Subject: sanding robot for our hire fleet

Hello,

We hire out machines to furniture workshops. Customers now ask for a robot that sands and polishes wooden tops, and we'd like you to design it: a six-axis arm with a sanding tool. We would take 200 a year. It should be a mid-priced machine, but one that stands still costs us more than a small saving earns.

The foot goes on our steel plinths, which are 250 mm high, with M16 anchors on a 335 mm square. Two 12 mm pins stand 260 mm apart, 170 mm from the centre line. A table stands on each of two opposite sides. Each top is up to 1.1 by 0.7 m and 750 mm above the floor, with its long near edge 600 mm from the robot's centre. Some doors are clamped upright, so the pad must also work with its axis level.

The pad should press with an even force of up to 50 N, though the height of the work may vary by up to 15 mm in all. We stock 150 mm pads with an M14 thread and run them at up to 5,000 rpm.

Treat it as a 20 kg class arm. Some customers bring their own tools of up to 20 kg, on plates to ISO 9409-1-40-4-M6. Our fitters must be able to take the sanding tool off for repair and put it back without teaching the programs again.

The units are moved often and handled roughly. Our hoist allows 320 kg for arm and tool together. Fine wood dust gets everywhere, so we want at least IP54. Cables and hoses must be protected from the foot as far as the wrist, because loose ones get torn off.

The workshops have three-phase 200 V and air at 6 bar. The control cabinet stands separately.

Regards,
Fleet purchasing

## Design

**How far the wrist must go**

The far corner of a table lies √(0.55² + 1.3²) = 1.41 m from the robot's centre. With the pad flat on the top, the wrist's bend axis is 661 mm above the work. That is 636 mm above a shoulder which stands 525 mm over the plinth.

I put the shoulder 150 mm ahead of the swivel axis. The lower arm is 760 mm long, and the forearm is 795 mm long and offset by 140 mm, so it spans 807 mm. At that height the wrist reaches 150 + √(1,567² − 636²) = 1,582 mm, which leaves 170 mm beyond the corner. Two opposite tables need about 265° of swivel, and J1 has 360°.

**The force belongs in the tool**

The arm's own motors could make the contact force. But if a quarter of J2's torque is lost in its gears, that is 0.25 × 12 N·m × 141 = 423 N·m at full torque. At the far corner, 1.26 m from J2's axis, this is 335 N, over six times the force we want to control.

So the head floats 20 mm on two profile rails, pushed by a low-friction air cylinder through a load cell. A 25 mm piston at 5 bar gives 491 mm² × 0.5 MPa = 245 N. Even if the whole 15 kg head hung on it, 147 + 50 = 197 N would do. Two proportional valves set the pressures on the piston's two sides. Polyurethane buffers end the float 2.5 mm before the piston reaches its own ends, so a crash bypasses the load cell.

The spindle could hang in line below the slide. That would put the pad about 700 mm from the flange. Side by side it is 556 mm, at the price of a 124 mm offset. J5 has little torque to spare, so I take the offset.

**Cables inside the arm**

Cables outside the arm would be simplest to fit and the first thing torn off. J1 and J3 therefore get hollow cycloidal reducers, with their motors beside the axis on a pinion and centre gear. J4 gets a hollow strain wave unit. J2 carries the most and has its motor on the axis, through a jaw coupling; the harness goes round it.

The J5 and J6 motors are 112 mm long behind their mounting faces, and the fork is only 94 mm wide inside. They lie across the forearm further back and drive through toothed belts. J6 also needs a bevel pair, so bending J5 turns J6 too, and the controller must correct for it.

**Torque, axis by axis**

I allow 15 kg for the head and 6 kg at the pad. The link masses are estimates.

- J1 lifts nothing. Its motor gives 8.3 × 120 × 0.75 ≈ 750 N·m. Stretched out, the inertia is 32 × 0.53² + 26 × 0.95² + 13 × 1.4² + 21 × 2.15² ≈ 155 kg·m², which allows 4.8 rad/s² at that torque, and less once the carousel and the motor's own rotor are counted.
- J2, with the arm level, holds 9.81 × (32 × 0.38 + 26 × 0.8 + 13 × 1.25 + 21 × 2.0) ≈ 900 N·m. It is rated at 1,250.
- J3 holds 9.81 × (26 × 0.04 + 13 × 0.49 + 21 × 1.24) ≈ 330 N·m, against 420.
- J4 and J5 are worst with the spindle level. The 6 kg gives 6 × 9.81 × 0.661 = 39 N·m, and head and wrist add about 50. That makes up to 89 N·m on reducers rated at 82.
- J6 would hold 21 × 9.81 × 0.124 = 26 N·m if everything hung at the spindle's offset. It is rated at 33.

All six motors are bought 200 V servos with brakes and absolute encoders.

**Harness loops instead of short twists**

Robot leads bear about 180° of twist a metre either way. J2 turns 260°, so a straight length on its axis would need 260 / 360 = 0.72 m and stand far out of the shoulder. Instead the harness is clamped at the end of a steel conduit that stands still with the shoulder. From there a free 400 mm loop lies across the axis, and the joint mostly bends it. I estimate 49° of twist left, or 122° a metre.

At J1 the harness runs once round the inside of the base, which gives about 1.03 m for 180°, or 175° a metre. At J3 it turns back under the elbow cover, with about 0.90 m for 160°. The forearm has room for only 0.59 m, and J4 turns 200° either way. That is about 340° a metre, so the forearm's leads alone are of a grade that bears 360°.

The head's leads leave under the forearm through glands and reach the slide by a retractile coil.

**Castings for the links**

At 200 a year, sand castings pay: patterns are cheap, and cores make the closed hollow shapes. Dies would not be earned back. The base is grey iron and the carousel ductile iron, low down where mass does little harm. Lower arm, elbow and forearm are A356 aluminium, because iron would weigh about 2.6 times as much and J2 has only 350 N·m left.

The lower arm is a box about 156 by 114 mm with 10 mm walls. At J2's peak of 3,000 N·m, a plain box of that size sees 3,000,000 × 78 / (16.4 × 10⁶) ≈ 14 MPa. A356-T6 yields at 165 MPa or more; fatigue at the lid opening and the hubs has still to be worked out. The castings carry draft, and 3 mm of stock on most faces that are machined.

Cheek, wrist body and the head's blocks and plates are milled from aluminium, round pieces are turned, and flat lids are laser-cut steel. Only the head's hood is moulded.

**A spindle for dust and side load**

A frameless 1 kW motor drives the pad directly at up to 6,000 rpm with 1.6 N·m. With friction of 0.5, a pad pressed flat at 50 N needs ⅔ × 0.5 × 50 × 0.075 = 1.25 N·m. Two 6205 bearings in the nose take the larger share of the side load. A 6003 at the rear slides in its seat as the shaft warms. Shop air cools the stator and leaves through sintered vents and a silencer. Felt wipes the slide, and foam closes the hood's openings.

**Building and mending it**

The order is base, carousel with the J1 reducer, J2 drive, lower arm, elbow, forearm with its leads, wrist, shoulder lid with the conduit, the rest of the harness, the other lids and elbow cover, head, and last the belt covers and the pad. Belts go on while their motors are loose. The harness clamps close at tape marks, which set the free lengths.

The head comes off with four M6 screws and three plugs. Its adapter stays on the flange, and a round and a diamond pin bring the head back to its place. The encoder battery has its own lid at the base.

**Check against the brief**

- Both tables: met, 1,582 mm against 1,412 at the far corner, if the robot's rear faces neither table. J1's range ends there. The pin holes lie along the robot's right side, so the buyer must say how the pins lie to the tables.
- Work that varies by 15 mm in all: met, 20 mm of float.
- Even force up to 50 N: the force is there; its evenness is to be tested.
- Pad and 5,000 rpm: met, M14 and 6,000 rpm.
- Pad axis level: met at 50 N. Drag, push and weight give 16.5 + 6 + 50 = 73 N·m against 82. With the full 6 kg allowance J4 and J5 run up to 9 % over their rating, so such work must stay short. The gears allow 113 N·m on average; their life at 89 has to be worked out. For the reach, we must ask where the doors stand.
- Customers' 20 kg tools: met only if the tool's centre lies within 82 / (20 × 9.81) = 0.42 m of the bend axis, which is about 300 mm straight ahead of the flange. J6's 33 N·m also keep it within 0.17 m of the flange's own axis. The buyer has yet to name those centres.
- Plinth and tool flange: met, M16 on a 335 mm square, 12 mm holes 260 mm apart and 170 mm off centre, four M6 on a 40 mm circle.
- 320 kg: met as drawn, 283 kg; end stops and cable guard may add 37 kg.
- Frequent moves and rough handling: not shown. There are two M12 eye bolts, but the hanging pose and the knocks have to be worked out.
- IP54: missed as drawn. The J1 cable tube and the harness conduit to the lower arm both open into the carousel, whose motor bay is open, and the floor plate has a 6 mm weep hole. All three need a seal or filter before the test.
- Protected cables as far as the wrist: missed for the head's two cables and air hose, which leave the forearm 163 mm short of the wrist's bend axis. Their coil is exposed and can snag. Before release a fixed guard must cover all three as far as that axis, clear of the swinging wrist. Straight under the fork it would end at least 45 mm short, because the J6 unit, 90 mm across, stands there when the wrist is bent square. So the leads must pass beside the fork, and their way, their bends and the coil's new length have to be worked out.
- Head back without new teaching: pinned for it, to be tested.
- Supply: met, 200 V servos and 6 bar air.
- Mid price: not costed, which must be done before release.
- Little standstill: not shown. The lives of reducers, belts and bearings have to be worked out, and a spare J5 reducer stocked.

The weak spots are my own, and stay open. J1 to J6 have no mechanical end stops, only controller limits, and an arm that overruns can injure someone. Before release J1, J2 and J3, which swing the whole arm, must get fixed stops that halt it fully loaded from full speed. They must act within the present ranges, because the harness bears hardly any more twist, and leave J1 the 265° of its 360° that the tables need. At 197°/s the stretched arm brings ½ × 155 × 3.44² ≈ 920 J to J1's stop, without carousel and rotor. Over 20 mm of travel that is 46 kN on average. So the buffers' travel, and the castings that take their force, have to be worked out for each of the three axes, at J2 and J3 with the arm's weight on top. The model still lacks both these stops and the cable guard. J5 can bend 150°, but the head would meet the forearm at about 115°, and the new cable guard perhaps sooner, so the controller holds the tool's shape, and later the guard's, and halts J5 before they touch. The harness has almost no margin at J1, J3 and J4 and needs a flex test before release. The J5 reducer is made to order. Some thick places in the castings may hold voids, so I have the first casting from each pattern X-rayed.

design.py (build123d, millimetres) builds the pieces and their assembly, and ends with product, the parts list, where each made piece names the folder of its shop programs. Its other words: bodies: what moves as one, the first standing still; joins: how the copies of a body hold; joints: a tree, each at 0 in the pose drawn; after: joints that move first; stops: copies that meet at the end of a range; couples: gears, screws, belts and cables; cables: drawn only; order: each copy with the way it comes from, and how far; show: about six seconds of the product at work; stands: false if it is held, hung or bolted down; mounted: what a wall, door or bench holds; yearly: how many are made in a year; spec: the ratings, loads, sizes and flows of such a product; drives: what moves each axis; tools: tool points with their payload; unit: two parts of one bought reducer or screw. Part 1 of 5:

FILE: design.py
"""Six-axis sanding robot, 20 kg class, with a constant-force head, at work on a desk."""
import functools
import math
from bisect import bisect
from dataclasses import dataclass, replace
from itertools import accumulate, pairwise

from build123d import *

# Each link is drawn in its own frame: x forward, y to the robot's left, z up.

# ---------------------------------------------------------------- Axes
SHOULDER = SHOULDER_X, SHOULDER_Z = 150, 525
ARM_L, ELBOW_UP, FOREARM_L, FLANGE_L = 760, 140, 795, 105
J1, J2, J3, J6 = -23, 4, 15, 7
J5 = 90 - J2 - J3  # the spindle stands upright
STROKE = 20  # float of the head

# ---------------------------------------------------------------- Shop standards
DRAFT, STOCK, FIT, TIGHT = 1.5, 3, 0.04, 0.02  # degrees; machining stock on castings; clearance off a pilot; press on a bearing
PITCH = {3: 0.5, 4: 0.7, 5: 0.8, 6: 1, 8: 1.25, 10: 1.5, 12: 1.75, 14: 2, 16: 2}
CLEARANCE = {3: 3.4, 4: 4.5, 5: 5.5, 6: 6.6, 8: 9, 10: 11, 12: 13.5}
COUNTERBORE = {3: 6.5, 4: 8, 5: 10, 6: 11, 8: 14}
CAP_HEAD = {3: (5.5, 2.5), 4: (7, 3), 5: (8.5, 4), 6: (10, 5), 8: (13, 6), 10: (16, 8), 12: (18, 10)}  # across, key
TOOLING_D = 6.6  # holes by which a casting is bolted to its fixture
SHEET, PLATE_T, FOAM_T = 3, 5, 5  # lids; the connector plate, which holds threads; dust filters
MARK_D = 3  # two dots line up across each joint at its zero, to within half a turn of its motor; the encoder gives the rest
GREASE_WAY = 5
PIN_D, PIN_L, PIN_LAND = 5, 16, 1.5  # of two locating pins one is round and one a diamond, which lets their distance differ by 0.06 either way
PIN_COLLAR, PIN_SEAT = (7, 1.5), (8, 1.6)  # the diamond pin's collar lies in a counterbore, shut in by the mating face
KEYS = {12: (4, 1.5), 14: (5, 2), 20: (6, 2.5), 28: (8, 3), 38: (5, 2)}  # shaft: width and height above it of its DIN 6885 key; the 38 is hollow


@dataclass(frozen=True)
class Reducer:
    """A reducer with its output bearing; z runs from the output face toward the motor. Bolt circles: diameter, count, thread."""
    d: float
    flange: tuple
    spigot: float
    length: float
    output: float
    case_bolts: tuple
    output_bolts: tuple
    shaft: float
    bore: float
    shaft_end: float
    gear_bolts: tuple = ()
    cup: float = 0  # a gear ring that lies behind the bearing, round a flexspline of this diameter, takes the case's screws itself


@dataclass(frozen=True)
class Servo:
    """A servo motor; z runs from the flange along the shaft. Lengths: flange, stator, brake and encoder, from the flange face."""
    square: float
    spigot: tuple
    bolts: tuple
    shaft: tuple
    key: tuple
    lengths: tuple


@dataclass(frozen=True)
class Socket:
    """A heavy-duty bulkhead connector: its place on the plate, the length of its flange, its contacts (columns, rows), their pitch and diameter."""
    spot: tuple
    length: float
    poles: tuple
    pitch: tuple
    pin: float


# Reducers and motors: catalogue classes
J1_REDUCER = Reducer(220, (8, 36), 188, 80, 160, (204, 12, 8), (126, 8, 12), 84, 62, 84, (73, 6, 5))
J2_REDUCER = replace(J1_REDUCER, shaft=28, bore=0, shaft_end=117, gear_bolts=())
J3_REDUCER = Reducer(170, (6, 30), 143, 64, 120, (157, 12, 6), (96, 8, 10), 62, 44, 68, (53, 6, 4))
J4_REDUCER = Reducer(110, (4, 34), 84, 46, 86, (99, 8, 5), (70, 8, 6), 38, 29, 72)
J5_REDUCER = Reducer(90, (4, 29), 67, 39, 70, (77, 8, 5), (60, 12, 5), 14, 0, 53, cup=64)  # made to order: a size 25 ring behind a 70 x 86 bearing
J6_REDUCER = Reducer(90, (4, 26), 50, 30, 70, (80, 8, 4), (60, 8, 5), 16, 0, 77)
J1_SERVO = Servo(130, (110, 5), (145, 8), (24, 40), (8, 3), (12, 115, 160, 200))
J2_SERVO = Servo(170, (114.3, 4), (200, 12), (28, 60), KEYS[28], (16, 56, 80, 140))
J3_SERVO = Servo(100, (95, 3), (115, 6), (19, 30), (6, 2.5), (10, 90, 125, 155))
WRIST_SERVO = Servo(60, (50, 3), (70, 4), (14, 17), KEYS[14], (7, 66, 94, 112))
REDUCER_RATIO = {"J1": 55, "J2": 141, "J3": 69, "J4": 80, "J5": 80, "J6": 50}
J1_GEARS, J3_GEARS = (2, 32, 70), (1.5, 37, 65)  # module, pinion teeth, wheel teeth
J1_CENTRES, J3_CENTRES = (m * (a + b) / 2 for m, a, b in (J1_GEARS, J3_GEARS))
BACKLASH = 0.08  # off each gear's tooth
BELT_PITCH, BELT_W, PULLEY_W, PULLEY_RIM, PULLEY_TEETH, WHEEL_TEETH = 5, 9, 10, 1.5, 28, 35  # HTD 5M
GROOVE_R, GROOVE_DEEP, GROOVE_FLARE, GROOVE_TIP = 1.6, 2.2, 6, 0.5  # HTD 5M: root radius, depth, lean of the flanks, tip radius
MITRE_MODULE, MITRE_TEETH, MITRE_FACE, MITRE_BACK, MITRE_BORE = 1.5, 20, 6, 26, 12
COUPLING_D, COUPLING_HUB, COUPLING_GAP = 55, 30, 18  # backlash-free jaw coupling size 24 at J2

# ---------------------------------------------------------------- Base
FOOT, FOOT_T, ANCHOR_PITCH, DATUM = 375, 22, 335, 200
DRUM_D, DRUM_H, BASE_WALL = 398, 192, 11
DECK_Z, DECK_T, DECK_UNDER, J1_Z = 128, 12, 122, 154  # the deck that carries J1
DECK_RIB_Z, HUB_RING, DECK_HAUNCH_D, DECK_FILLET = 100, (174, 200), 250, 4  # the ribs run into a ring under the hub, and the deck swells toward it
FLOOR_D, FLOOR_Z = 360, 8
GRIP_X, TRUNK_Y, LEADS_Y = -70, 68, 104  # two clamps on the floor plate hold the harness where its loop round J1 begins
BOX_X, BOX_W, BOX_H, BOX_WINDOW = -316, 220, 156, (176, 88)  # connector box
BOX_Z, BOX_UNDER, BASE_PARTING = 80, 5, 15
BOX_STOCK, BOX_BEVEL = 5, 1  # the connector face is milled into a cast bevel, which leaves no square edge
J1_TUBE_D, J1_TUBE_TOP = 55, 284
DRAIN_D, DRAIN_X, WEEP_X = 10, 25, -150  # the deck drains outward through the drum; the floor plate weeps into a groove under the foot
BASE_EARTH = (-50, 50)
# Sizes 16B with 40 poles and 10B with 42, each with earth terminals; neither plug fits the other's housing
POWER_SOCKET, SIGNAL_SOCKET = SOCKETS = Socket((68, 0), 113, (4, 10), (6, 6), 2.5), Socket((23, 0), 93, (6, 7), (4, 5.5), 1.6)
SOCKET_W = 43

# ---------------------------------------------------------------- Carousel
CAROUSEL_ROWS = [(216, -227, 227, -227, 227, 2), (250, -227, 228, -226, 227, 2), (285, -226, 228, -222, 226, 2),
                 (370, -220, 238, -155, 216, (2.2, 3)), (430, -190, 258, -120, 174, (2.8, 4)), (490, -152, 272, -112, 124, (4, 5)),
                 (545, -130, 272, -110, 104, 5), (595, -50, 258, -108, 88, 5), (632, 25, 232, -106, 70, 5), (655, 90, 204, -104, 62, 4)]
CAROUSEL_WALL, CAROUSEL_UNDER, SKIRT_D = 10, 196, 412
BAND_D, BAND_Z, BAND_SLOPE = 462, (223, 243), 7  # a raised band round the skirt
SKIRT_FLATS = 448  # across two flats on which the casting lies in the mill
BARREL_D, BARREL_FAR, BARREL_NEAR = 296, -125, 80
RECESS_D, RECESS_DROP, RECESS_Y = 240, 35, 56
NOSE_X, NOSE_W, NOSE_Z = 246, 270, 322
RATING_PAD, RATING_PAD_AT = (94, 106), (76, 318)
BAY_X, BAY_W, BAY_Z = -15, 164, 330  # open bay of the J1 motor
J1_SEAT_Z, J1_MOTOR_Z, J1_ROOF_Z = J1_Z + J1_REDUCER.flange[1], 288, 264
J2_Y, J2_MOTOR_Y = -133, 62
J2_SEAT_Y = J2_Y + J2_REDUCER.flange[1]
RIB_X, RIB_W, RIB_Z = SHOULDER_X - 8, 74, SHOULDER_Z + 177  # zero-mark rib on the barrel
EYES, EYE_Z, EYE_SPAN = [(-112, 100), (-112, -100)], 535, 238
CONDUIT_D, CONDUIT_WALL, CONDUIT_BEND, CONDUIT_RUN, CONDUIT_SLANT = 35, 1.5, 55, 215, 27  # harness conduit round J2
CONDUIT_Y, CONDUIT_SEAT_Y, CONDUIT_BOSS_Y = -300, -172, -200
CONDUIT_DIP, CONDUIT_TAIL = 30, 70  # its tail dips toward the arm's hub, and heads the way the arm stands in the middle of J2's range
CONDUIT_FOOT = (SHOULDER_X - CONDUIT_RUN * math.sin(math.radians(CONDUIT_SLANT)), SHOULDER_Z - CONDUIT_RUN * math.cos(math.radians(CONDUIT_SLANT)))
LEAD_SLOT = (SHOULDER_X - 14, SHOULDER_Z - 122)  # the J2 motor's leads go in here

# ---------------------------------------------------------------- Lower arm
ARM_ROWS = [(-116, -116, 116, -200, -146, 4), (40, -112, 112, -232, -148, 4.5), (175, -84, 92, -284, -168, 6), (330, -77, 79, -281, -167, 7),
            (520, -78, 78, -276, -165, 7), (660, -92, 88, -268, -154, 6), (ARM_L + 100, -100, 100, -252, -154, 5)]
ARM_WALL, ARM_PARTING = 10, -186
J3_Y = -150
SHOULDER_PAD_Y, SHOULDER_LID_Y, SHOULDER_FACE_D = -158, -222, 196  # openings on the outer side
ELBOW_PAD_Y, ELBOW_LID_Y, ELBOW_LID_D = -170, -254, 156
ARM_LID_Y, ARM_LID, ARM_WINDOW, ARM_LID_Z = -284, (92, 300), (60, 270), 410
ARM_PLUGS, ZERO_BOSS, ZERO_BOSS_Y = [(20, 508), (20, 400)], (98, ARM_L + 50), (ARM_PARTING + 14, -252)
GAUGE_PIN = (-214, ZERO_BOSS[1])  # a dial gauge touches this bright pin when the arm is calibrated
BUFFER, BUFFER_Y = (124, ARM_L + 4), -228
J3_TUBE_D, J3_TUBE_END = 40, -44
ARM_EARTH = (J3_REDUCER.output_bolts[0] / 2, ARM_L)  # between two J3 bolts, out of the J2 loop's way
HUB_MOUTH, HUB_FRAME_T = 162, 8  # the J2 loop swings under the rounded frame of the hub's mouth
# The shoulder lid stands still with the conduit, and the arm turns round its spigot
LID_D, LID_PLAY, LID_SPIGOT, LID_WALL, LID_RIM_D = 166, 2, 2.5, 5, 180
LID_TOP_D, LID_TOP_X, LID_H, LID_PORT_D, LID_PORT_Z = 70, -40, 50, 20, 40
V_RING_W, V_RING_H = 8, 6.5  # seat of a V-ring VL-170: fitted width and height of its section
GROMMET_BORE, GROMMET_L, GROMMET_SQUEEZE, CONDUIT_GAP = 25, 16, 1, 2  # holds the trunk just past the conduit's end, where the J2 loop begins
SADDLE_W, SADDLE_REACH, SADDLE_SLIT, SADDLE_SCREW = 66, 94, 1, (24, 22)  # conduit and grommet lie in a saddle on the lid
CONDUIT_CLAMP_W, CONDUIT_CLAMP_L, CONDUIT_CLAMP_H = 62, 35, 21

# ---------------------------------------------------------------- Elbow
ELBOW_PROFILE = [(165, 208), (0, 202), (-78, 182), (-102, 110), (-102, -6), (-60, -66), (72, -60), (165, 62)]
ELBOW_CORNER, ELBOW_WALL, COVER_WALL, ROOT_FILLET = 24, 8, 5, 5
# Haunches fill the casing's inside corners under and over the root, and lead the forearm's moment into the walls
ELBOW_HAUNCHES = [[(165, 112), (148, 98), (148, 60), (136, 50), (84, -36), (165, -36)], [(165, 166), (141, 188), (40, 200), (165, 208)]]
ELBOW_FAR, ELBOW_SEAM, ELBOW_NEAR, ELBOW_BARREL_D, ELBOW_BARREL_Y = -130, 72, 138, 196, -135
ELBOW_SCREWS = [(146, 190), (-48, 171), (-84, 15), (-40, -47), (64, -42), (147, 68)]
J3_SEAT_Y, J3_ROOF_Y, J3_MOTOR_Y, J3_MOTOR_TURN = J3_Y + J3_REDUCER.flange[1], -61, -42, 105
J3_MOTOR_AT = (J3_CENTRES * math.cos(math.radians(J3_MOTOR_TURN)), J3_CENTRES * math.sin(math.radians(J3_MOTOR_TURN)))
FEET_X, FEET_Z, FEET_Y, FEET_W = -105, (55, 150), (-110, 44), 12  # two milled ribs on the back, on which the casting stands while its root is bored
ROOT_D, ROOT_X, ROOT_PAD, J4_X = 128, 235, (30, 36), 212
ROOT_BEARING = (90, 115, 13)  # a 6818 in the root's mouth shares the forearm's tilting moment with the J4 unit's own bearing, 40 behind it
J4_SEAT_X = J4_X - J4_REDUCER.flange[1]
J4_MOTOR_X, J4_MOTOR_Y, J4_PAD_Y, BRACKET_T, BRACKET_W, BRACKET_FOOT = 135, -78.5, -119, 4, 68, 48  # belt 315 long
CLIP_X, CLIP_Z, CLIP_PAD = (147, 166), 66, (16, 22)  # under the root a clamp holds the plug of the forearm's leads
SHIM = 1  # under the bracket; a thinner one tightens the J4 belt
USER_PLATE, USER_PLATE_AT, USER_SOCKET, USER_AIR, FITTING_Y = (84, 48), (88, 58), (16, 2), (-17, -3), ELBOW_NEAR + 1

# ---------------------------------------------------------------- Forearm and wrist
TUBE_D, TUBE_WALL, TUBE_START, TUBE_FLOOR_X = 104, 7, 237.5, 252
BOX_START, BOX_HALF, CHEEK_R, BOX_CORNER = 398, 55, 49, 24
SIDE_Y, GAP_Y, FORK_X, CHEEK_X = 57, 47, 662, 612
BOX_INSIDE, WRIST_GRIP = 45, (616, -12)  # ahead of the wrist motors a clamp on the box's far wall holds their leads
COVER_Y, BELT_COVER_WALL = 78.5, 4.5
COVER_SCREWS = [(x, s * z) for x, z in ((424, 47), (585, 45), (730, 43)) for s in (1, -1)] + [(FOREARM_L + 42, 0)]
J5_CENTRES, J6_CENTRES = 236.2, 330  # belts 630 and 800 long
J5_MOTOR_X, J6_MOTOR_X, MOTOR_Y = FOREARM_L - J5_CENTRES, FOREARM_L - J6_CENTRES, 54
MOTOR_PLATE, MOTOR_PLATE_T, MOTOR_WINDOW, WINDOW_SHIFT = (106, 74), 4, (76, 66), -4
BELT_Y = 65.5
CHEEK_SCREWS, CHEEK_PINS = [(x, z) for x in (623, 651) for z in (35, -35)], [(637, 39), (637, -39)]
NOSE_SCREWS, NOSE_TIP = [(672, 24), (672, -24)], 686
GLANDS = [(632, -26), (632, -3), (632, 18)]  # the head's two cables and its air hose leave under the forearm
J5_Y = J5_REDUCER.flange[1] - GAP_Y
WRIST_D, WRIST_NEAR, NECK_X, NECK_W, J6_SEAT_X, BEVEL_BORE = 92, 38, 50, 48, 62, 34
J6_X = J6_SEAT_X + J6_REDUCER.flange[1]
PILOT_DEEP = 2.5
CHEEK_BEARING, BEVEL_BEARING = (30, 42, 7), (12, 24, 6)  # 6806 and 6901: bore, outside, width
CARTRIDGE_END = 55
WRIST_PORTS = [(-8, 0), (18, 0)]  # grease inlet and vent of the mitre gears
FLANGE_D, FLANGE_SPIGOT, FLANGE_BOLTS = 74, 50, 40  # ISO 9409-1-40-4-M6

# ---------------------------------------------------------------- Head (z up along the spindle, x toward it)
ADAPTER_D, ADAPTER_T, HEAD_X, SLIDE_TOP = 165, 22, 16, -28  # the slide stands HEAD_X ahead of the flange's axis
SLIDE_X, SLIDE_W, SLIDE_Z, TRAY_X, TRAY_W, TRAY_ENDS = (-38, 20.5), 140, -300, -30, 104, (-59, -275)
RAIL_X, RAIL_Y, RAIL_Z, RAIL_L, RAIL_PITCH, GUIDES = 10, 59, sum(TRAY_ENDS) / 2, 210, 25, (-105, -225)  # size 12 profile rails
RAIL_W, RAIL_SHOULDER, GUIDE_W, GUIDE_FLOAT = 12, 2, 27, 0.2  # both rails and the near blocks lie against shoulders; the far blocks find their place
STOP_D, STOP_L, STOP_Y, OVERTRAVEL = 16, 12, 36, 2.5  # buffers on the carriage meet the tray's ends before the piston meets its own
WIPER_W = 4
CARRIAGE_X, CARRIAGE_W, CARRIAGE_Z = (23, 33), 156, (-45, -290)
CYLINDER_X, CYLINDER_Z, ROD_Z, CELL_Z, LUG_Z = -10, (-60, -125), -140, -166, (-192, -208)
VALVE_Y, VALVE_Z, SENSOR_Z, SENSOR_H = 39, -180, -248, 16
LEADS_IN = [(-35, -72), (-35, -96), (-35, -124)]  # spindle cable, bus and air, in the slide's back
LEAD_WAYS = [((20, 56), (-33, -84)), ((84, 30), (0, -156))]  # through the carriage
SPINDLE_X, BLOCK_W, BLOCK_Z, BLOCK_FEET = 108, 114, (-180, -272), 12
STATOR_D, STATOR_Z, ROTOR_Z, CAP_D = 90, (-188, -258), (-198, -248), 112
COLLAR_D, COLLAR_Z, SNOUT_D, SNOUT_Z = 128, -294, 106, -368
AIR_RING_Z, AIR_RING_W, PRELOAD_GAP = -220, 16, 1.5  # cooling groove round the stator; room for the rear bearing's spring
FRONT_BEARING, REAR_BEARING, FRONT_Z, REAR_Z = (25, 52, 15), (17, 35, 10), -364, -174  # 6205 and 6003, with their lower faces
NOSE_SEAL, END_COVER, ROTOR_BORE, CHUCK_PILOT = (32, 45, 7), (28, 7), 20, (17, 6)  # the pilot is that of M16 screw-in holders
TRACK_HRC, TRACK_DEEP = 55, 1  # the nose seal's track is induction hardened from outside; the chuck's thread within it stays soft
SHAFT_END, NUT_Z, ARBOR_D, PAD_TOP, PAD_Z, PAD_D = -381, -475, 26, -536, -562, 152
HOOD_X, HOOD_Z, HOOD_WALL, HOOD_DRAFT = 183, -188, 3, 0.6
SHUT_OFF = 3  # degrees by which the notch in the hood's floor opens toward the back, where the mould's halves meet
DISPLAY, DISPLAY_Z, VENT, VENT_AT = (54, 20), -98, (76, 3), (107, -108)
HEAD_BOARD, HEAD_BOARD_AT, BATTERY_BOARD, BOARD_T, STANDOFF = (90, 80), (24, -98), (72, 44), 1.6, 10
BATTERY_AT, BATTERY_PLUG, HOLDER_Y, HOLDER_PEGS = (-45.5, -20), (22, -12), 4, (23.24, -6)
HEAD_PLUGS = {"bus": (-24, 12), "display": (-14, 33), "load cell": (-24, -33), "stroke": (-6, -33), "lift valve": (-36, -10), "press valve": (14, -33)}

# ---------------------------------------------------------------- The desk that is being sanded
DESK, DESK_H, DESK_AT, DESK_TOP, POST, SHOE_H, APRON_Z = (1068, 730), 730, (-346, -1112), 30, 96, 108, 158


# ---------------------------------------------------------------- Lofted bodies
def section(x, y0, y1, z0, z1, n, mid, slope):
    """The outline across X at x: y0 to y1 wide at height mid, z0 to z1 high; n is its fullness, slope its draft."""
    y, half, edges = (y0 + y1) / 2, (y1 - y0) / 2, []
    for high, power in zip((z1 - mid, z0 - mid), n):
        lean = min(slope * abs(high), 0.6 * half)
        turns = [k * math.pi / 400 for k in range(401)]
        rise = [abs(math.sin(t)) ** (2 / power) if 0 < k < 400 else 0 for k, t in enumerate(turns)]
        fine = [Vector(x, y + (half - lean * r) * math.copysign(abs(math.cos(t)) ** (2 / power), math.cos(t)), mid + high * r)
                for t, r in zip(turns, rise)]
        run = [0, *accumulate((b - a).length for a, b in zip(fine, fine[1:]))]
        spots = [(bisect(run, s := run[-1] * k / 16) - 1, s) for k in range(1, 16)]
        points = [fine[0], *(fine[i] + (fine[i + 1] - fine[i]) * ((s - run[i]) / (run[i + 1] - run[i])) for i, s in spots), fine[-1]]
        ways = [Vector(0, -lean, sign * high).normalized() * (run[-1] / 16) for sign in (1, -1)]
        edges.append(Edge.make_spline(points, ways, parameters=list(range(17)), scale=False))
    return Wire(edges)


def barrel_end(row, depth):
    """Rows that close an end as a barrel about the body's y."""
    x, y0, y1, z0, z1, n, mid = row
    y, out = (y0 + y1) / 2, []
    for f in (0.12, 0.2, 0.3, 0.4, 0.5, 0.6, 0.7, 0.8, 0.87, 0.93, 0.97, 0.99, 1):
        fz = 1 - (1 - f) ** 4 * 1.3
        out.append((x + depth * (1 - math.sqrt(1 - f * f)), y + (y0 - y) * f, y + (y1 - y) * f, mid + (z0 - mid) * fz, mid + (z1 - mid) * fz, n, mid))
    return out


def even(rows):
    """Rows at even steps, on curves that pass through the given ones and never overshoot them."""
    flat = [(*r[:5], *(r[5] if isinstance(r[5], tuple) else (r[5], r[5])), r[6]) for r in rows]
    steps = [math.hypot(b[0] - a[0], max(abs(v - u) for u, v in zip(a[1:5], b[1:5]))) for a, b in zip(flat, flat[1:])]
    rates = [[(v - u) / h for u, v in zip(a, b)] for a, b, h in zip(flat, flat[1:], steps)]
    slopes = [rates[0], *([2 * p * q / (p + q) if p * q > 0 else 0 for p, q in zip(a, b)] for a, b in zip(rates, rates[1:])), rates[-1]]
    out, count = [], min(max(round(sum(steps) / 15), 20), 40)
    for i in range(count):
        s, k = i * sum(steps) / (count - 1), 0
        while k < len(steps) - 1 and s > steps[k]:
            s, k = s - steps[k], k + 1
        t, h = s / steps[k], steps[k]
        r = [(1 + 2 * t) * (1 - t) ** 2 * a + t * (1 - t) ** 2 * h * p + t * t * (3 - 2 * t) * b + t * t * (t - 1) * h * q
             for a, b, p, q in zip(flat[k], flat[k + 1], slopes[k], slopes[k + 1])]
        out.append((*r[:5], (r[5], r[6]), r[7]))
    return out


def body(rows, mid, wall=0.0, barrels=None):
    """A smooth upright solid through rows (z, x0, x1, y0, y1, n), parted at y = mid; with wall, the room inside it."""
    rows = [(*r, mid) for r in rows]
    if wall:
        near = [(rows[max(k - 1, 0)], rows[min(k + 1, len(rows) - 1)]) for k in range(len(rows))]
        rows = [(r[0], *(r[i] + wall * math.hypot(1, (b[i] - a[i]) / (b[0] - a[0])) * (1 if i % 2 else -1) for i in range(1, 5)), *r[5:])
                for r, (a, b) in zip(rows, near)]
    first, last = (rows[0][0] + wall, *rows[0][1:]), (rows[-1][0] - wall, *rows[-1][1:])
    if barrels:
        rows = even(barrel_end(first, barrels[0] - wall) + rows[1:-1] + barrel_end(last, wall - barrels[1])[::-1])
    else:
        rows = even([first, *rows[1:-1], last])
    upright = Plane((0, 0, 0), x_dir=(0, 0, 1), z_dir=(0, 1, 0))
    return Solid.make_loft([upright * section(*r, math.tan(math.radians(DRAFT))) for r in rows])


# ---------------------------------------------------------------- Plain solids and machined features
def point(axis, level, spot=(0, 0)):
    """A point at that level along X, Y or Z; spot holds the other two coordinates, in their order."""
    return Vector(*spot[:"XYZ".index(axis)], level, *spot["XYZ".index(axis):])


def plane(axis, level):
    return {"X": Plane.YZ.offset(level), "Y": Plane.XZ.offset(-level), "Z": Plane.XY.offset(level)}[axis]


def toward(axis, sign, level, spot=(0, 0), turn=0):
    """The place of a round part whose own z runs along that axis."""
    across = (0, 1, 0) if axis == "X" else (1, 0, 0)
    return Location(Plane(point(axis, level, spot), x_dir=across, z_dir=point(axis, sign))) * Rot(0, 0, turn)


def drum(axis, start, end, d, spot=(0, 0), draft=0):
    """A cylinder from start to end, d across at its start; with draft it narrows from there."""
    base, length = Plane(toward(axis, math.copysign(1, end - start), start, spot)), abs(end - start)
    if draft:
        return Solid.make_cone(d / 2, d / 2 - length * math.tan(math.radians(draft)), length, base)
    return Solid.make_cylinder(d / 2, length, base)


def rounded_face(axis, level, corners, r):
    face = Face(Wire.make_polygon([point(axis, level, c) for c in corners]))
    return face.fillet_2d(r, face.vertices()) if r else face


def grid(w, h, spot=(0, 0), turn=0):
    """The four corners of a rectangle."""
    corners = [Vector(a * w / 2, b * h / 2).rotate(Axis.Z, turn) for a, b in ((1, 1), (-1, 1), (-1, -1), (1, -1))]
    return [(spot[0] + c.X, spot[1] + c.Y) for c in corners]


def ring(d, count, spot=(0, 0), start=None):
    """A bolt circle; it starts half a pitch off the first axis unless told."""
    turns = [math.radians((180 / count if start is None else start) + 360 * k / count) for k in range(count)]
    return [(spot[0] + d / 2 * math.cos(t), spot[1] + d / 2 * math.sin(t)) for t in turns]


def slab(axis, start, end, size, spot=(0, 0), r=0, turn=0, draft=0):
    """A rectangular block from start to end, with corner radius r; with draft it narrows from its start."""
    first = rounded_face(axis, start, grid(*size, spot, turn), r)
    if not draft:
        return Solid.extrude(first, point(axis, end - start))
    less = abs(end - start) * math.tan(math.radians(draft))
    last = rounded_face(axis, end, grid(size[0] - 2 * less, size[1] - 2 * less, spot, turn), r)
    return Solid.make_loft([first.outer_wire(), last.outer_wire()], ruled=True)


def drawn(axis, low, parting, high, size, spot=(0, 0), r=0):
    """A block of a pattern, with draft both ways from the parting."""
    return slab(axis, parting, high, size, spot, r, draft=1.2) + slab(axis, parting, low, size, spot, r, draft=1.2)


def block(x, y, z, r=0, axis="Z"):
    """A block between pairs of coordinates, with the edges along axis rounded."""
    spans = dict(zip("XYZ", (x, y, z)))
    along, across = spans.pop(axis), list(spans.values())
    return slab(axis, *along, [abs(b - a) for a, b in across], [(a + b) / 2 for a, b in across], r)


def eased(solid, axis, level, r):
    """The solid with the edges of its end at that level rounded."""
    return solid.fillet(r, solid.edges().filter_by_position(getattr(Axis, axis), level - 0.01, level + 0.01))


@dataclass(frozen=True)
class Cut:
    """Machined features of one kind (face, seat, journal, drill, ream, tap), sunk along an axis from mouth to floor at each spot."""
    kind: str
    axis: str
    mouth: float
    floor: float
    d: float | tuple  # a pair for a rectangle
    spots: tuple
    head: tuple = (0, 0)  # counterbore: across, deep
    edge: float = 0  # a seat's lead-in, or a rectangle's corner radius
    pitch: float = 0
    thread: float = 0  # of the screws that go through

    @property
    def out(self):
        return math.copysign(1, self.mouth - self.floor)

    def solids(self):
        for spot in self.spots:
            if isinstance(self.d, tuple):
                yield slab(self.axis, self.mouth, self.floor, self.d, spot, self.edge)
                continue
            deep, (head, sunk), r = abs(self.mouth - self.floor), self.head, self.d / 2
            side = [(head / 2, 0), (head / 2, -sunk), (r, -sunk)] if head else [(r + self.edge, 0), (r, -self.edge)] if self.edge else [(r, 0)]
            side.append((r, -deep))
            if self.kind == "tap":
                side += [(r - self.pitch / 2, -deep), (r - self.pitch / 2, -deep - 2 * self.pitch)]
            if self.kind == "ream":
                side += [(r - 0.15, -deep), (r - 0.15, -deep - 1)]
            back = 0
            if self.kind == "journal":
                side[0], back = (r - self.edge, 0), r + 4 * STOCK
            half = Face(Wire.make_polygon([(x, 0, z) for x, z in ((back, 0), *side, (back, side[-1][1]))]))
            yield toward(self.axis, self.out, self.mouth, spot) * Solid.revolve(half, 360, Axis.Z)

    def seats(self):
        """Where a screw's head, or a fitting's shoulder, bears."""
        return [toward(self.axis, self.out, self.mouth - self.out * self.head[1], spot) for spot in self.spots]


def faced(axis, mouth, floor, d, *spots, r=0):
    return Cut("face", axis, mouth, floor, d, spots or ((0, 0),), edge=r)


def seat(axis, mouth, floor, d, spot=(0, 0), lead=0.8):
    return Cut("seat", axis, mouth, floor, d, (spot,), edge=lead)


def journal(axis, mouth, floor, d, lead=0.8):
    return Cut("journal", axis, mouth, floor, d, ((0, 0),), edge=lead)


def drilled(axis, mouth, floor, d, spots):
    return Cut("drill", axis, mouth, floor, d, tuple(spots))


def zero_mark(axis, mouth, deep, spot):
    return drilled(axis, mouth, mouth + deep, MARK_D, [spot])


def keyseat(shaft, length, z):
    """A closed seat for a square key, on the +x side of a shaft."""
    width, high = KEYS[shaft]
    return faced("X", shaft / 2 + high, shaft / 2 + high - width, (width, length), (0, z), r=width / 2 - 0.05)


def keyway_in(bore, key=None):
    """Width, and depth from the axis, of the keyway in a hub."""
    width, high = key or KEYS[bore]
    return width, bore / 2 + high + 0.3


def broach(keyway, start, end):
    remove(block((0, keyway[1]), (-keyway[0] / 2, keyway[0] / 2), (start - 1, end + 1)))


def grease_outlet(unit, centre=(0, 0)):
    """Old grease leaves a cycloidal reducer through its output, between two bolts."""
    return [(centre[0] - unit.output_bolts[0] / 2, centre[1])]


def reamed(axis, mouth, floor, d, spots):
    return Cut("ream", axis, mouth, floor, d, tuple(spots))


def pin_holes(axis, mouth, floor, spots):
    return {"round pin": reamed(axis, mouth, floor, PIN_D, spots[:1]), "diamond pin": replace(reamed(axis, mouth, floor, PIN_D, spots[1:]), head=PIN_SEAT)}


def tapped(axis, mouth, floor, m, spots, pitch=0):
    return Cut("tap", axis, mouth, floor, m, tuple(spots), pitch=pitch or PITCH[m])


def bolted(axis, mouth, floor, m, spots, sunk=0):
    """Clearance holes for screws of thread m, counterbored if sunk."""
    return Cut("drill", axis, mouth, floor, CLEARANCE[m], tuple(spots), (COUNTERBORE[m], sunk) if sunk else (0, 0), thread=m)


def remove(*solids):
    add(list(solids), mode=Mode.SUBTRACT)


def machine(cuts):
    """Takes a piece's machined features off the part in hand: faces first, then holes."""
    for cut in cuts.values():
        if cut.kind in ("face", "seat", "journal"):
            remove(*cut.solids())
    if holes := [s for cut in cuts.values() if cut.kind in ("drill", "ream", "tap") for s in cut.solids()]:
        remove(*holes)


def contour(steps, edge=0.5):
    """A turned half section (radius, z, radius of the arc that ends there) from corners (diameter, z).
    Outside corners are chamfered by edge; a third figure is the corner's own radius, or, if negative, its chamfer."""
    corners = [Vector(s[0] / 2, s[1]) for s in steps]
    hand = math.copysign(1, sum(a.cross(b).Z for a, b in zip(corners, corners[1:] + corners[:1])))
    out = []
    for k, here in enumerate(corners):
        back, ahead = corners[k - 1] - here, corners[(k + 1) % len(corners)] - here
        size = steps[k][2] if len(steps[k]) > 2 else -min(edge, 0.4 * back.length, 0.4 * ahead.length)
        if here.X == 0 or not size or ahead.cross(back).Z * hand <= 0 or abs(back.get_angle(ahead) - 90) > 1:
            out.append((here.X, here.Y, 0))
            continue
        a, b = here + back.normalized() * abs(size), here + ahead.normalized() * abs(size)
        out += [(a.X, a.Y, 0), (b.X, b.Y, -hand * max(size, 0))]
    return out


def half_section(steps, edge=0.5):
    nodes = contour(steps, edge)
    with BuildSketch(Plane.XZ) as sketch:
        with BuildLine():
            for a, b in zip(nodes[-1:] + nodes, nodes):
                RadiusArc(a[:2], b[:2], b[2]) if b[2] else Line(a[:2], b[:2])
        make_face()
    return sketch.sketch


def sleeve(outside, inside, z0, z1):
    return [(inside, z0), (outside, z0), (outside, z1), (inside, z1)]


def turned(steps, cuts=None, edge=0.5):
    with BuildPart() as part:
        revolve(half_section(steps, edge), Axis.Z)
        machine(cuts or {})
    return part.part


# ---------------------------------------------------------------- Base
J1_TUBE_BOLTS, FLOOR_BOLTS = ring(72, 4), ring(338, 6)
PLATE_BOLTS = [(y, BOX_Z + z) for y in (-98, 0, 98) for z in (-58, 0, 58) if y or z]
BASE_CUTS = {
    "mounting face": faced("Z", -STOCK - 1, 0, (2 * DATUM + 10, 2 * DATUM + 10)),
    "floor recess": seat("Z", 0, FLOOR_Z, FLOOR_D + 2),
    "deck underside": faced("Z", DECK_UNDER - STOCK - 1, DECK_UNDER, 165),
    "tube seat": seat("Z", DECK_UNDER, J1_Z + 8, J1_TUBE_D),
    "front datum": faced("Z", 40, -1, (24, 90), (DATUM + 12, 0)),
    "side datums": faced("Z", 40, -1, (90, 24), (0, DATUM + 12), (0, -DATUM - 12)),
    "anchor seats": faced("Z", FOOT_T + 4, FOOT_T - 2, 32, *grid(ANCHOR_PITCH, ANCHOR_PITCH)),
    "reducer boss": faced("Z", J1_Z + 8, J1_Z + 4, 190),
    "reducer pilot": seat("Z", J1_Z + 4, J1_Z, J1_REDUCER.output),
    "connector face": faced("X", BOX_X - 6, BOX_X, (BOX_W + 10, BOX_H + 10), (0, BOX_Z)),
    "anchor holes": drilled("Z", 0, FOOT_T + 1, 18, grid(ANCHOR_PITCH, ANCHOR_PITCH)),  # M16 anchors on a 335 square
    "locating holes": reamed("Z", 0, FOOT_T + 2, 12, [(130, -170), (-130, -170)]),
    "reducer bolts": bolted("Z", DECK_UNDER, J1_Z + 5, 12, ring(*J1_REDUCER.output_bolts[:2])),
    "tube screws": tapped("Z", DECK_UNDER, DECK_UNDER + 12, 5, J1_TUBE_BOLTS),
    "floor screws": tapped("Z", FLOOR_Z, FLOOR_Z + 9, 5, FLOOR_BOLTS),
    "plate screws": tapped("X", BOX_X, BOX_X + 11, 5, PLATE_BOLTS),
    "deck tooling": drilled("Z", DECK_Z + DECK_T, DECK_Z - 1, TOOLING_D, ring(270, 6, start=0)),
    "deck drains": drilled("Y", -DRUM_D / 2, 24 - DRUM_D / 2, DRAIN_D, [(s * DRAIN_X, DECK_Z + DECK_T + DRAIN_D / 2 + 0.5) for s in (1, -1)]),
    "weep groove": faced("Z", 0, 4, (44, 12), (-190, 0), r=5.5),
    "grease outlet": tapped("Z", DECK_UNDER, DECK_UNDER + 10, 8, grease_outlet(J1_REDUCER)),
    "grease way": drilled("Z", DECK_UNDER, J1_Z + 1, GREASE_WAY, grease_outlet(J1_REDUCER)),
    "earth stud": tapped("Z", DECK_UNDER, DECK_UNDER + 11, 5, [BASE_EARTH]),
    "J1 mark": zero_mark("Y", 1 - DRUM_D / 2, 4, (0, DRUM_H - 9)),
}


@functools.cache
def base_outside():
    with BuildPart() as part:
        add(eased(drawn("Z", -STOCK, BASE_PARTING, FOOT_T, (FOOT, FOOT), r=8), "Z", FOOT_T, 2))
        add([eased(drum("Z", BASE_PARTING, DRUM_H, DRUM_D + 3, draft=1.2), "Z", DRUM_H, 3), drum("Z", BASE_PARTING, -STOCK, DRUM_D + 3, draft=1.2)])
        add([drawn("Z", -STOCK, BASE_PARTING, FOOT_T - 3, (60, 40), (0, s * (DATUM + STOCK - 20)), 4) for s in (1, -1)])
        add(drawn("Z", -STOCK, BASE_PARTING, FOOT_T - 3, (40, 60), (DATUM + STOCK - 20, 0), 4))
        box = drawn("Z", BOX_UNDER, BASE_PARTING, BOX_H, (176, BOX_W + 6), (BOX_X - BOX_STOCK + 88, 0))
        rounded = box.fillet(8, box.edges().group_by(Axis.Z)[-1].filter_by(Axis.X))
        squared = Pos(-2 * BOX_STOCK, 0, 0) * rounded & block((BOX_X - BOX_STOCK - 1, 0), (-BOX_W, BOX_W), (0, DRUM_H))
        add(squared.chamfer(BOX_STOCK + 1 + BOX_BEVEL, None, squared.faces().sort_by(Axis.X)[0].edges()) & box)
        remove(eased(drum("Z", DRUM_H + 1, DECK_Z + DECK_T, DRUM_D - 2 * BASE_WALL - 3, draft=2), "Z", DECK_Z + DECK_T, 6))
        add(drum("Z", DECK_Z + 2, J1_Z + 4 + STOCK, 182, draft=3))
        revolve(half_section([(0, DECK_Z + DECK_T), (DECK_HAUNCH_D, DECK_Z + DECK_T), (HUB_RING[0], J1_Z + 2), (0, J1_Z + 2)]), Axis.Z)
    return part.part


def base_prints():
    return [drum("Z", 20, -45, 318, draft=2), drum("Z", DECK_UNDER - 8, DRUM_H - 6, J1_TUBE_D - 2 * STOCK, draft=0.5),
            drawn("Z", 10, BASE_PARTING, BOX_Z + BOX_WINDOW[1] / 2, (56, BOX_WINDOW[0] + 5), (BOX_X - 22, 0))]


@functools.cache
def base_core():
    with BuildPart() as part:
        add(eased(eased(drum("Z", 20, DECK_Z, DRUM_D - 2 * BASE_WALL + 2, draft=1.2), "Z", DECK_Z, 8), "Z", 20, 8))
        remove(*[slab("Z", DECK_Z + 1, DECK_RIB_Z, (DRUM_D, 10), turn=a, draft=2) for a in (30, 90, 150)])  # ribs
        remove(drum("Z", DECK_Z + 1, DECK_RIB_Z, HUB_RING[1], draft=2))
        fillet(part.edges(Select.NEW).filter_by_position(Axis.Z, DECK_RIB_Z + 1, DECK_Z + 1), DECK_FILLET)
        add(eased(drum("Z", DECK_UNDER - STOCK, 60, HUB_RING[0], draft=-2), "Z", DECK_UNDER - STOCK, DECK_FILLET))
        add(block((BOX_X + 18, -140), (-BOX_W / 2 + 10, BOX_W / 2 - 10), (24, BOX_H - BASE_WALL), 8, "X") - drum("Z", DECK_Z - 2, DRUM_H, DRUM_D))
        add(slab("X", BOX_X - 8, BOX_X + 20, BOX_WINDOW, (0, BOX_Z), 8))
        *upright, behind = base_prints()
        add([*upright, behind - base_outside()])
    return part.part


def make_base():
    with BuildPart() as part:
        add(base_outside())
        remove(base_core())
        machine(BASE_CUTS)
    return part.part


def round_lid(d, screws, hole=0):
    with BuildPart() as part:
        with BuildSketch():
            Circle(d / 2)
            if hole:
                Circle(hole / 2, mode=Mode.SUBTRACT)
        extrude(amount=SHEET)
        remove(*screws.solids())
    return part.part


FLOOR_SCREWS = bolted("Z", SHEET, 0, 5, FLOOR_BOLTS)
GRIP_SCREWS = bolted("Z", SHEET, 0, 5, [(GRIP_X, -TRUNK_Y), (GRIP_X, -LEADS_Y)])


def make_floor_plate():
    with BuildPart() as part:
        add(round_lid(FLOOR_D, FLOOR_SCREWS))
        remove(*GRIP_SCREWS.solids(), drum("Z", 0, SHEET, 6, (WEEP_X, 0)))
    return part.part


def socket_screws(socket):
    return bolted("Z", 4, 0, 4, grid(SOCKET_W - 11, socket.length - 10))


def socket_cutout(socket):
    return SOCKET_W - 8, socket.length - 31


# The connector plate is drawn flat, seen from behind the robot: its x is the robot's y, and its y points down.
BASE_USER, BASE_AIR, EARTH = (-67, 22), [(-39, 22), (-13, 22)], (-26, 38)
USER_THREAD, AIR_THREAD = 20, 16
BATTERY_LID, BATTERY_LID_BOLTS = (91, 54), (83, 44)  # the cell is changed through its own lid
CONNECTOR_CUTS = {
    "plate screws": bolted("Z", PLATE_T, 0, 5, [(y, BOX_Z - z) for y, z in PLATE_BOLTS]),
    "socket screws": tapped("Z", PLATE_T, -2, 4, [(s.spot[0] + x, s.spot[1] + y) for s in SOCKETS for x, y in socket_screws(s).spots]),
    "user socket": drilled("Z", PLATE_T, 0, USER_THREAD + 0.4, [BASE_USER]),
    "air inlets": drilled("Z", PLATE_T, 0, AIR_THREAD + 0.4, BASE_AIR),
    "earth stud": tapped("Z", PLATE_T, -2, 5, [EARTH]),
    "lid screws": tapped("Z", PLATE_T, -1, 3, grid(*BATTERY_LID_BOLTS, BATTERY_AT)),
}
BATTERY_LID_CUTS = {"screws": bolted("Z", PLATE_T, 0, 3, grid(*BATTERY_LID_BOLTS)),
                    "board posts": tapped("Z", PLATE_T, -1, 3, grid(BATTERY_BOARD[0] - 8, BATTERY_BOARD[1] - 8))}


def make_connector_plate():
    with BuildPart() as part:
        with BuildSketch():
            RectangleRounded(BOX_W - 4, 136, 6)
            for socket in SOCKETS:
                with Locations(socket.spot):
                    RectangleRounded(*socket_cutout(socket), 2, mode=Mode.SUBTRACT)
            with Locations(BATTERY_AT):
                RectangleRounded(BATTERY_BOARD[0] + 2, BATTERY_BOARD[1] + 2, 2, mode=Mode.SUBTRACT)
        extrude(amount=PLATE_T)
        machine(CONNECTOR_CUTS)
    return part.part


def make_battery_lid():
    with BuildPart() as part:
        with BuildSketch():
            RectangleRounded(*BATTERY_LID, 4)
        extrude(amount=PLATE_T)
        machine(BATTERY_LID_CUTS)
    return part.part


def bare_board(size):
    with BuildPart() as part:
        with BuildSketch():
            Rectangle(*size)
            with GridLocations(size[0] - 8, size[1] - 8, 2, 2):
                Circle(1.6, mode=Mode.SUBTRACT)
        extrude(amount=BOARD_T)
    return part.part


def make_battery_board():
    with BuildPart() as part:
        add(bare_board(BATTERY_BOARD))
        with Locations(*[(s * HOLDER_PEGS[0], HOLDER_Y + s * HOLDER_PEGS[1]) for s in (1, -1)]):
            Hole(1.32)  # the pegs of an AA holder
    return part.part


def cable_tube(d, wall, length, flange, thick):
    """A tube that carries the harness through a hollow reducer; z = 0 at the flange's seat."""
    return [(d - 2 * wall, -thick, 2), (flange, -thick), (flange, 0), (d - FIT, 0), (d - FIT, length, -1), (d - 2 * wall, length)]


J1_TUBE = cable_tube(J1_TUBE_D, 3, J1_TUBE_TOP - DECK_UNDER, 86, 5)
J1_TUBE_CUTS = {"screws": bolted("Z", -5, 1, 5, J1_TUBE_BOLTS)}


def make_j1_cable_tube():
    return turned(J1_TUBE, J1_TUBE_CUTS)


# ---------------------------------------------------------------- Spur gears
def tooth_gap(module, teeth):
    """The gap between two 20 degree involute teeth, centred on the x axis."""
    pitch, pressure = module * teeth / 2, math.radians(20)
    base, root, tip = pitch * math.cos(pressure), pitch - 1.25 * module, pitch + 1.3 * module

    def flank(r):
        roll = math.acos(min(base / r, 1))
        return (math.pi * module / 2 + BACKLASH) / (2 * pitch) - math.tan(pressure) + pressure + math.tan(roll) - roll

    radii = [root + 0.25 * module + (tip - root - 0.25 * module) * k / 4 for k in range(5)]
    side = [Vector(r * math.cos(flank(r)), r * math.sin(flank(r))) for r in radii]
    foot, other = Vector(root, side[0].Y - 0.15 * module), [Vector(p.X, -p.Y) for p in side]
    with BuildSketch() as sketch:
        with BuildLine():
            Spline(*side)
            Spline(*other)
            Line(side[-1], other[-1])
            Polyline(side[0], foot, (foot.X, -foot.Y), other[0])
        make_face()
    return sketch.sketch


def gear(blank, module, teeth, face, cuts=None, keyway=None):
    """A turned blank with teeth from z = 0 to face, one of them on the x axis."""
    with BuildPart() as part:
        revolve(half_section(blank), Axis.Z)
        gap = Solid.extrude(Pos(0, 0, -1) * tooth_gap(module, teeth).face(), (0, 0, face + 2))
        remove(*[gap.rotate(Axis.Z, (k + 0.5) * 360 / teeth) for k in range(teeth)])
        if keyway:
            broach(keyway, 0, max(corner[1] for corner in blank))
        machine(cuts or {})
    return part.part


def keyway_for(servo):
    return keyway_in(servo.shaft[0], servo.key)

def wheel_blank(gears, unit, face):
    tip = gears[0] * (gears[2] + 2)
    return [(unit.shaft, 0), (tip, 0), (tip, face), (unit.bore, face), (unit.bore, 3), (unit.shaft, 3)]


def pinion_blank(gears, servo, face, length, recess):
    tip, bore = gears[0] * (gears[1] + 2), servo.shaft[0]
    return [(bore + 10, 0), (tip, 0), (tip, face), (bore + 16, face), (bore + 16, length), (bore, length), (bore, recess), (bore + 10, recess)]


J1_FACE, J3_FACE, J1_GEAR_Z, J3_GEAR_Y = 22, 17, J1_Z + J1_REDUCER.shaft_end - 3, J3_Y + J3_REDUCER.shaft_end - 3
J1_PINION_Z, J3_PINION_Y = J1_GEAR_Z + 2, J3_GEAR_Y + 2
J1_RECESS, J3_RECESS = J1_MOTOR_Z - J1_SERVO.shaft[1] - J1_PINION_Z - 0.5, J3_MOTOR_Y - J3_SERVO.shaft[1] - J3_PINION_Y - 0.5
J1_WHEEL, J3_WHEEL = wheel_blank(J1_GEARS, J1_REDUCER, J1_FACE), wheel_blank(J3_GEARS, J3_REDUCER, J3_FACE)
J1_PINION = pinion_blank(J1_GEARS, J1_SERVO, J1_FACE, J1_MOTOR_Z - J1_SERVO.spigot[1] - 2 - J1_PINION_Z, J1_RECESS)
J3_PINION = pinion_blank(J3_GEARS, J3_SERVO, J3_FACE, J3_MOTOR_Y - J3_SERVO.spigot[1] - 2 - J3_PINION_Y, J3_RECESS)
J1_WHEEL_CUTS = {"screws": bolted("Z", J1_FACE, 2, 5, ring(*J1_REDUCER.gear_bolts[:2]))}
J3_WHEEL_CUTS = {"screws": bolted("Z", J3_FACE, 2, 4, ring(*J3_REDUCER.gear_bolts[:2]))}


def make_j1_centre_gear():
    return gear(J1_WHEEL, J1_GEARS[0], J1_GEARS[2], J1_FACE, J1_WHEEL_CUTS)


def make_j1_pinion():
    return gear(J1_PINION, *J1_GEARS[:2], J1_FACE, keyway=keyway_for(J1_SERVO))


def make_j3_centre_gear():
    return gear(J3_WHEEL, J3_GEARS[0], J3_GEARS[2], J3_FACE, J3_WHEEL_CUTS)


def make_j3_pinion():
    return gear(J3_PINION, *J3_GEARS[:2], J3_FACE, keyway=keyway_for(J3_SERVO))


# ---------------------------------------------------------------- Carousel
J1_MOTOR_AT, GREASE_PORTS = (-J1_CENTRES, 0), [(-23, 61), (-23, -61)]
GREASE_Z, J2_TOOLING = J1_ROOF_Z + 14, ring(162, 4, SHOULDER, 0)
J2_PORTS = [(SHOULDER_X - 92, SHOULDER_Z - 15), (SHOULDER_X - 15, SHOULDER_Z + 92)]  # grease inlet and vent beside the motor
CAROUSEL_CUTS = {
    "J1 reducer seat": faced("Z", J1_SEAT_Z - 6, J1_SEAT_Z, 240),
    "J1 reducer pilot": seat("Z", J1_SEAT_Z, J1_SEAT_Z + 20, J1_REDUCER.spigot),
    "seal face": faced("Z", J1_ROOF_Z - STOCK - 1, J1_ROOF_Z, 92),
    "seal seat": seat("Z", J1_ROOF_Z, J1_ROOF_Z + 8, 70),
    "J1 motor seat": faced("Z", J1_MOTOR_Z + STOCK + 1, J1_MOTOR_Z, (136, 136), J1_MOTOR_AT, r=14),
    "J1 motor pilot": seat("Z", J1_MOTOR_Z, J1_MOTOR_Z - 12, J1_SERVO.spigot[0], J1_MOTOR_AT),
    "zero-mark face": faced("Z", RIB_Z + 6, RIB_Z, (RIB_W + 10, 2 * BARREL_D), (RIB_X, 0)),
    "eye seats": faced("Z", EYE_Z + 56, EYE_Z, 58, *EYES),
    "J2 motor seat": faced("Y", J2_MOTOR_Y + STOCK + 1, J2_MOTOR_Y, 144, SHOULDER),
    "J2 motor feet": faced("Y", J2_MOTOR_Y + STOCK + 1, J2_MOTOR_Y, 34, *ring(J2_SERVO.bolts[0], 4, SHOULDER)),
    "J2 motor pilot": seat("Y", J2_MOTOR_Y, J2_MOTOR_Y - 12, J2_SERVO.spigot[0], SHOULDER),
    "J2 reducer seat": seat("Y", BARREL_FAR, J2_SEAT_Y, J2_REDUCER.d + 4, SHOULDER),
    "J2 reducer pilot": seat("Y", J2_SEAT_Y, J2_SEAT_Y + 28, J2_REDUCER.spigot, SHOULDER),
    "conduit boss": faced("Y", CONDUIT_BOSS_Y - 12, CONDUIT_BOSS_Y, 58, CONDUIT_FOOT),
    "conduit seat": seat("Y", CONDUIT_BOSS_Y, CONDUIT_SEAT_Y, CONDUIT_D + 0.3, CONDUIT_FOOT),
    "conduit way": seat("Y", CONDUIT_SEAT_Y, -140, CONDUIT_D - 2 * CONDUIT_WALL, CONDUIT_FOOT, 0),
    "J1 reducer bolts": tapped("Z", J1_SEAT_Z, J1_SEAT_Z + 19, 8, ring(*J1_REDUCER.case_bolts[:2])),
    "J1 motor bolts": tapped("Z", J1_MOTOR_Z, J1_MOTOR_Z - 16, 8, ring(J1_SERVO.bolts[0], 4, J1_MOTOR_AT)),
    "eye bolts": tapped("Z", EYE_Z, EYE_Z - 24, 12, EYES),
    "J2 motor bolts": tapped("Y", J2_MOTOR_Y, J2_MOTOR_Y - 22, 12, ring(J2_SERVO.bolts[0], 4, SHOULDER)),
    "J2 reducer bolts": tapped("Y", J2_SEAT_Y, J2_SEAT_Y + 19, 8, ring(*J2_REDUCER.case_bolts[:2], SHOULDER)),
    "conduit lock": tapped("X", CONDUIT_FOOT[0] + 29, CONDUIT_FOOT[0] + 14, 6, [(CONDUIT_BOSS_Y + 7, CONDUIT_FOOT[1])]),
    "J1 grease ports": tapped("Z", GREASE_Z, J1_ROOF_Z - 7, 8, GREASE_PORTS),
    "J2 grease ports": tapped("Y", RECESS_Y, RECESS_Y - 10, 8, J2_PORTS + J2_TOOLING),  # the tooling holes are plugged too
    "J2 grease ways": drilled("Y", RECESS_Y, 30, GREASE_WAY, J2_PORTS),
    "bay drains": drilled("Z", CAROUSEL_UNDER + CAROUSEL_WALL + 2, CAROUSEL_UNDER - 1, TOOLING_D, grid(44, 146, (-164, 0))),
    "J2 tooling": drilled("Y", RECESS_Y, 35, TOOLING_D, J2_TOOLING),
    "J1 mark": zero_mark("Y", -SKIRT_FLATS / 2, 3, (0, 228)),
    "J2 mark": zero_mark("Y", BARREL_FAR, 3, (SHOULDER_X - 122, SHOULDER_Z)),
}


def recess(grow, y):
    """The hollow in the near flank in which the J2 motor sits."""
    size = (RECESS_D + 2 * grow, RECESS_D + RECESS_DROP + 2 * grow)
    return eased(slab("Y", y, 260, size, (SHOULDER_X, SHOULDER_Z - RECESS_DROP / 2), RECESS_D / 2 + grow - 1, draft=-DRAFT), "Y", y, 4 + grow)


def nose(inset):
    half = NOSE_W / 2 - inset
    size, middle = (140 - 2 * inset, NOSE_Z - CAROUSEL_UNDER - 2 - 2 * inset), (NOSE_X - 68, (NOSE_Z + CAROUSEL_UNDER + 4) / 2)
    return [eased(slab("Y", 0, end, size, middle, 22 - inset, draft=1.2), "Y", end, 16 - inset) for end in (half, -half)]


def keel(z):
    """What is taken off a pattern's underside for draft; it leaves that height at the parting."""
    return [slab("Y", 0, end, (500, 40), (0, z - 20), draft=-1.2) for end in (240, -240)]


@functools.cache
def carousel_outside():
    with BuildPart() as part:
        add(body(CAROUSEL_ROWS, 0))
        add(drum("Z", CAROUSEL_UNDER, CAROUSEL_ROWS[0][0], SKIRT_D, draft=-42))
        remove(*keel(CAROUSEL_UNDER))
        low, high, inside = *BAND_Z, BAND_D - 4 * BAND_SLOPE
        revolve(half_section([(inside, low - BAND_SLOPE), (BAND_D, low), (BAND_D, high), (inside, high + BAND_SLOPE)]), Axis.Z)
        add(eased(drum("Y", 0, BARREL_FAR, BARREL_D, SHOULDER, 1.2), "Y", BARREL_FAR, 3))
        add(eased(drum("Y", 0, BARREL_NEAR, BARREL_D, SHOULDER, 1.2), "Y", BARREL_NEAR, 8))
        add(nose(0))
        add(drawn("Y", BARREL_FAR + 4, 0, 4, (RIB_W, 64), (RIB_X, RIB_Z - 27), 12))
        add(slab("Y", 0, 62, (44, 48), (SHOULDER_X - 6, SHOULDER_Z + 140), 10, draft=1.2))
        add(slab("Z", EYE_Z - 80, EYE_Z + 6, (44, EYE_SPAN), (EYES[0][0], 0), 21) & drawn("Y", -120, 0, 120, (42, 80), (EYES[0][0], EYE_Z - 35)))
        plate = slab("Y", 120, 240, RATING_PAD, RATING_PAD_AT, 8, draft=1.2) & drum("Z", 250, 380, 461)  # pad for the rating plate
        add(plate)
        add(block((-300, 320), (-SKIRT_FLATS / 2, SKIRT_FLATS / 2), (0, 800)), mode=Mode.INTERSECT)
        add(drum("Y", -100, CONDUIT_BOSS_Y - STOCK, 60, CONDUIT_FOOT, 1.2))
        remove(recess(0, RECESS_Y))
        add(drum("Y", RECESS_Y - 2, J2_MOTOR_Y + STOCK, 140, SHOULDER, 3))
        add([drum("Y", RECESS_Y - 2, J2_MOTOR_Y + STOCK, 30, spot, 3) for spot in CAROUSEL_CUTS["J2 motor bolts"].spots])
        add(drum("Z", CAROUSEL_UNDER + 5, J1_SEAT_Z - 6, 230) - keel(J1_SEAT_Z - 5))
    return part.part


def carousel_prints():
    return [drum("Y", J2_SEAT_Y - STOCK, BARREL_FAR - 45, J2_REDUCER.d + 5 - 2 * STOCK, SHOULDER, 1.2),
            drum("Y", 30, J2_MOTOR_Y + 40, J2_SERVO.spigot[0] - 2 * STOCK, SHOULDER, 1.2),
            drum("Z", J1_SEAT_Z + 18, J1_SEAT_Z - 50, J1_REDUCER.spigot - 2 * STOCK) - keel(J1_SEAT_Z - 49),
            slab("Y", 30, RECESS_Y + 20, (77, 31), LEAD_SLOT, 14, draft=1.2),
            drum("Y", -140, CONDUIT_BOSS_Y - 40, CONDUIT_D - 8, CONDUIT_FOOT, 1.2),
            drawn("Y", -BAY_W / 2, 0, BAY_W / 2, (250, 334), (BAY_X - 124, BAY_Z + 166), 16)]


@functools.cache
def carousel_cores():
    """The body's hollow with the J1 gear case, and the J2 gear case."""
    wall, (x, y), prints = CAROUSEL_WALL, J1_MOTOR_AT, carousel_prints()
    with BuildPart() as part:
        add(body(CAROUSEL_ROWS, 0, wall))
        add(drum("Z", CAROUSEL_UNDER + wall + 2, CAROUSEL_ROWS[0][0] + wall + 1, SKIRT_D - wall + 2, draft=-32))
        add(nose(wall))
        add(drum("Y", BARREL_FAR + wall + 2, RECESS_Y - wall - 1, BARREL_D - 2 * wall - 4, SHOULDER))
        remove(drum("Y", J2_SEAT_Y + 25, -200, J2_REDUCER.d + 4 + 2 * wall, SHOULDER), recess(wall, RECESS_Y - wall))
        remove(drum("Y", 36, 60, 232, SHOULDER), drum("Y", -80, 40, 212, SHOULDER))  # the J2 gear case
        add(slab("Y", -8, BARREL_FAR + 16, (RIB_W - 24, 44), (RIB_X, RIB_Z - 33), 8))  # under the zero-mark rib
        remove(block((EYES[0][0] - 19, EYES[0][0] + 38), (-140, 140), (EYE_Z - 40, EYE_Z + 60), 18))
        remove(drum("Y", -145, -230, 56, CONDUIT_FOOT))
        remove(drum("Z", 190, J1_SEAT_Z + 28, 232), drum("Z", 190, 248, 212), drum("Z", 190, GREASE_Z, 174))  # the J1 gear case
        remove(drum("Z", 190, 270, 126, (x, y)), slab("Z", 262, J1_MOTOR_Z + STOCK, (132, 132), (x, y), 14))
        add(drum("Z", J1_SEAT_Z + 18, 238, J1_REDUCER.spigot + 4))
        add(drum("Z", 230, J1_ROOF_Z + 2, 154) - drum("Z", J1_ROOF_Z - STOCK, 270, 86))
        add([drum("Z", 230, 300, J1_TUBE_D + 5), drum("Z", 230, 300, J1_SERVO.spigot[0] - 2 * STOCK, (x, y))])
        add(drum("Z", CAROUSEL_UNDER + wall + 2, 231, J1_SERVO.spigot[0] - 2 * STOCK, (x, y)) - drum("Z", 190, 240, 232))  # sump under the pinion
        add(prints[2:])
    with BuildPart() as barrel:
        add([drum("Y", J2_SEAT_Y - 10, J2_SEAT_Y + 30, J2_REDUCER.spigot - 2 * STOCK, SHOULDER), *prints[:2]])
        add(eased(drum("Y", -77, 36, J2_REDUCER.spigot + 4, SHOULDER), "Y", 36, 5))
    return [max(part.solids(), key=lambda s: s.volume), barrel.part]


def make_carousel():
    with BuildPart() as part:
        add(carousel_outside())
        remove(*carousel_cores())
        machine(CAROUSEL_CUTS)
    return part.part


# The end of the conduit's bend, with z along its tail
CONDUIT_KNEE = Pos(CONDUIT_BEND, 0, CONDUIT_BEND) * Rot(0, 90 - CONDUIT_DIP, 0) * Pos(CONDUIT_BEND, 0, 0)
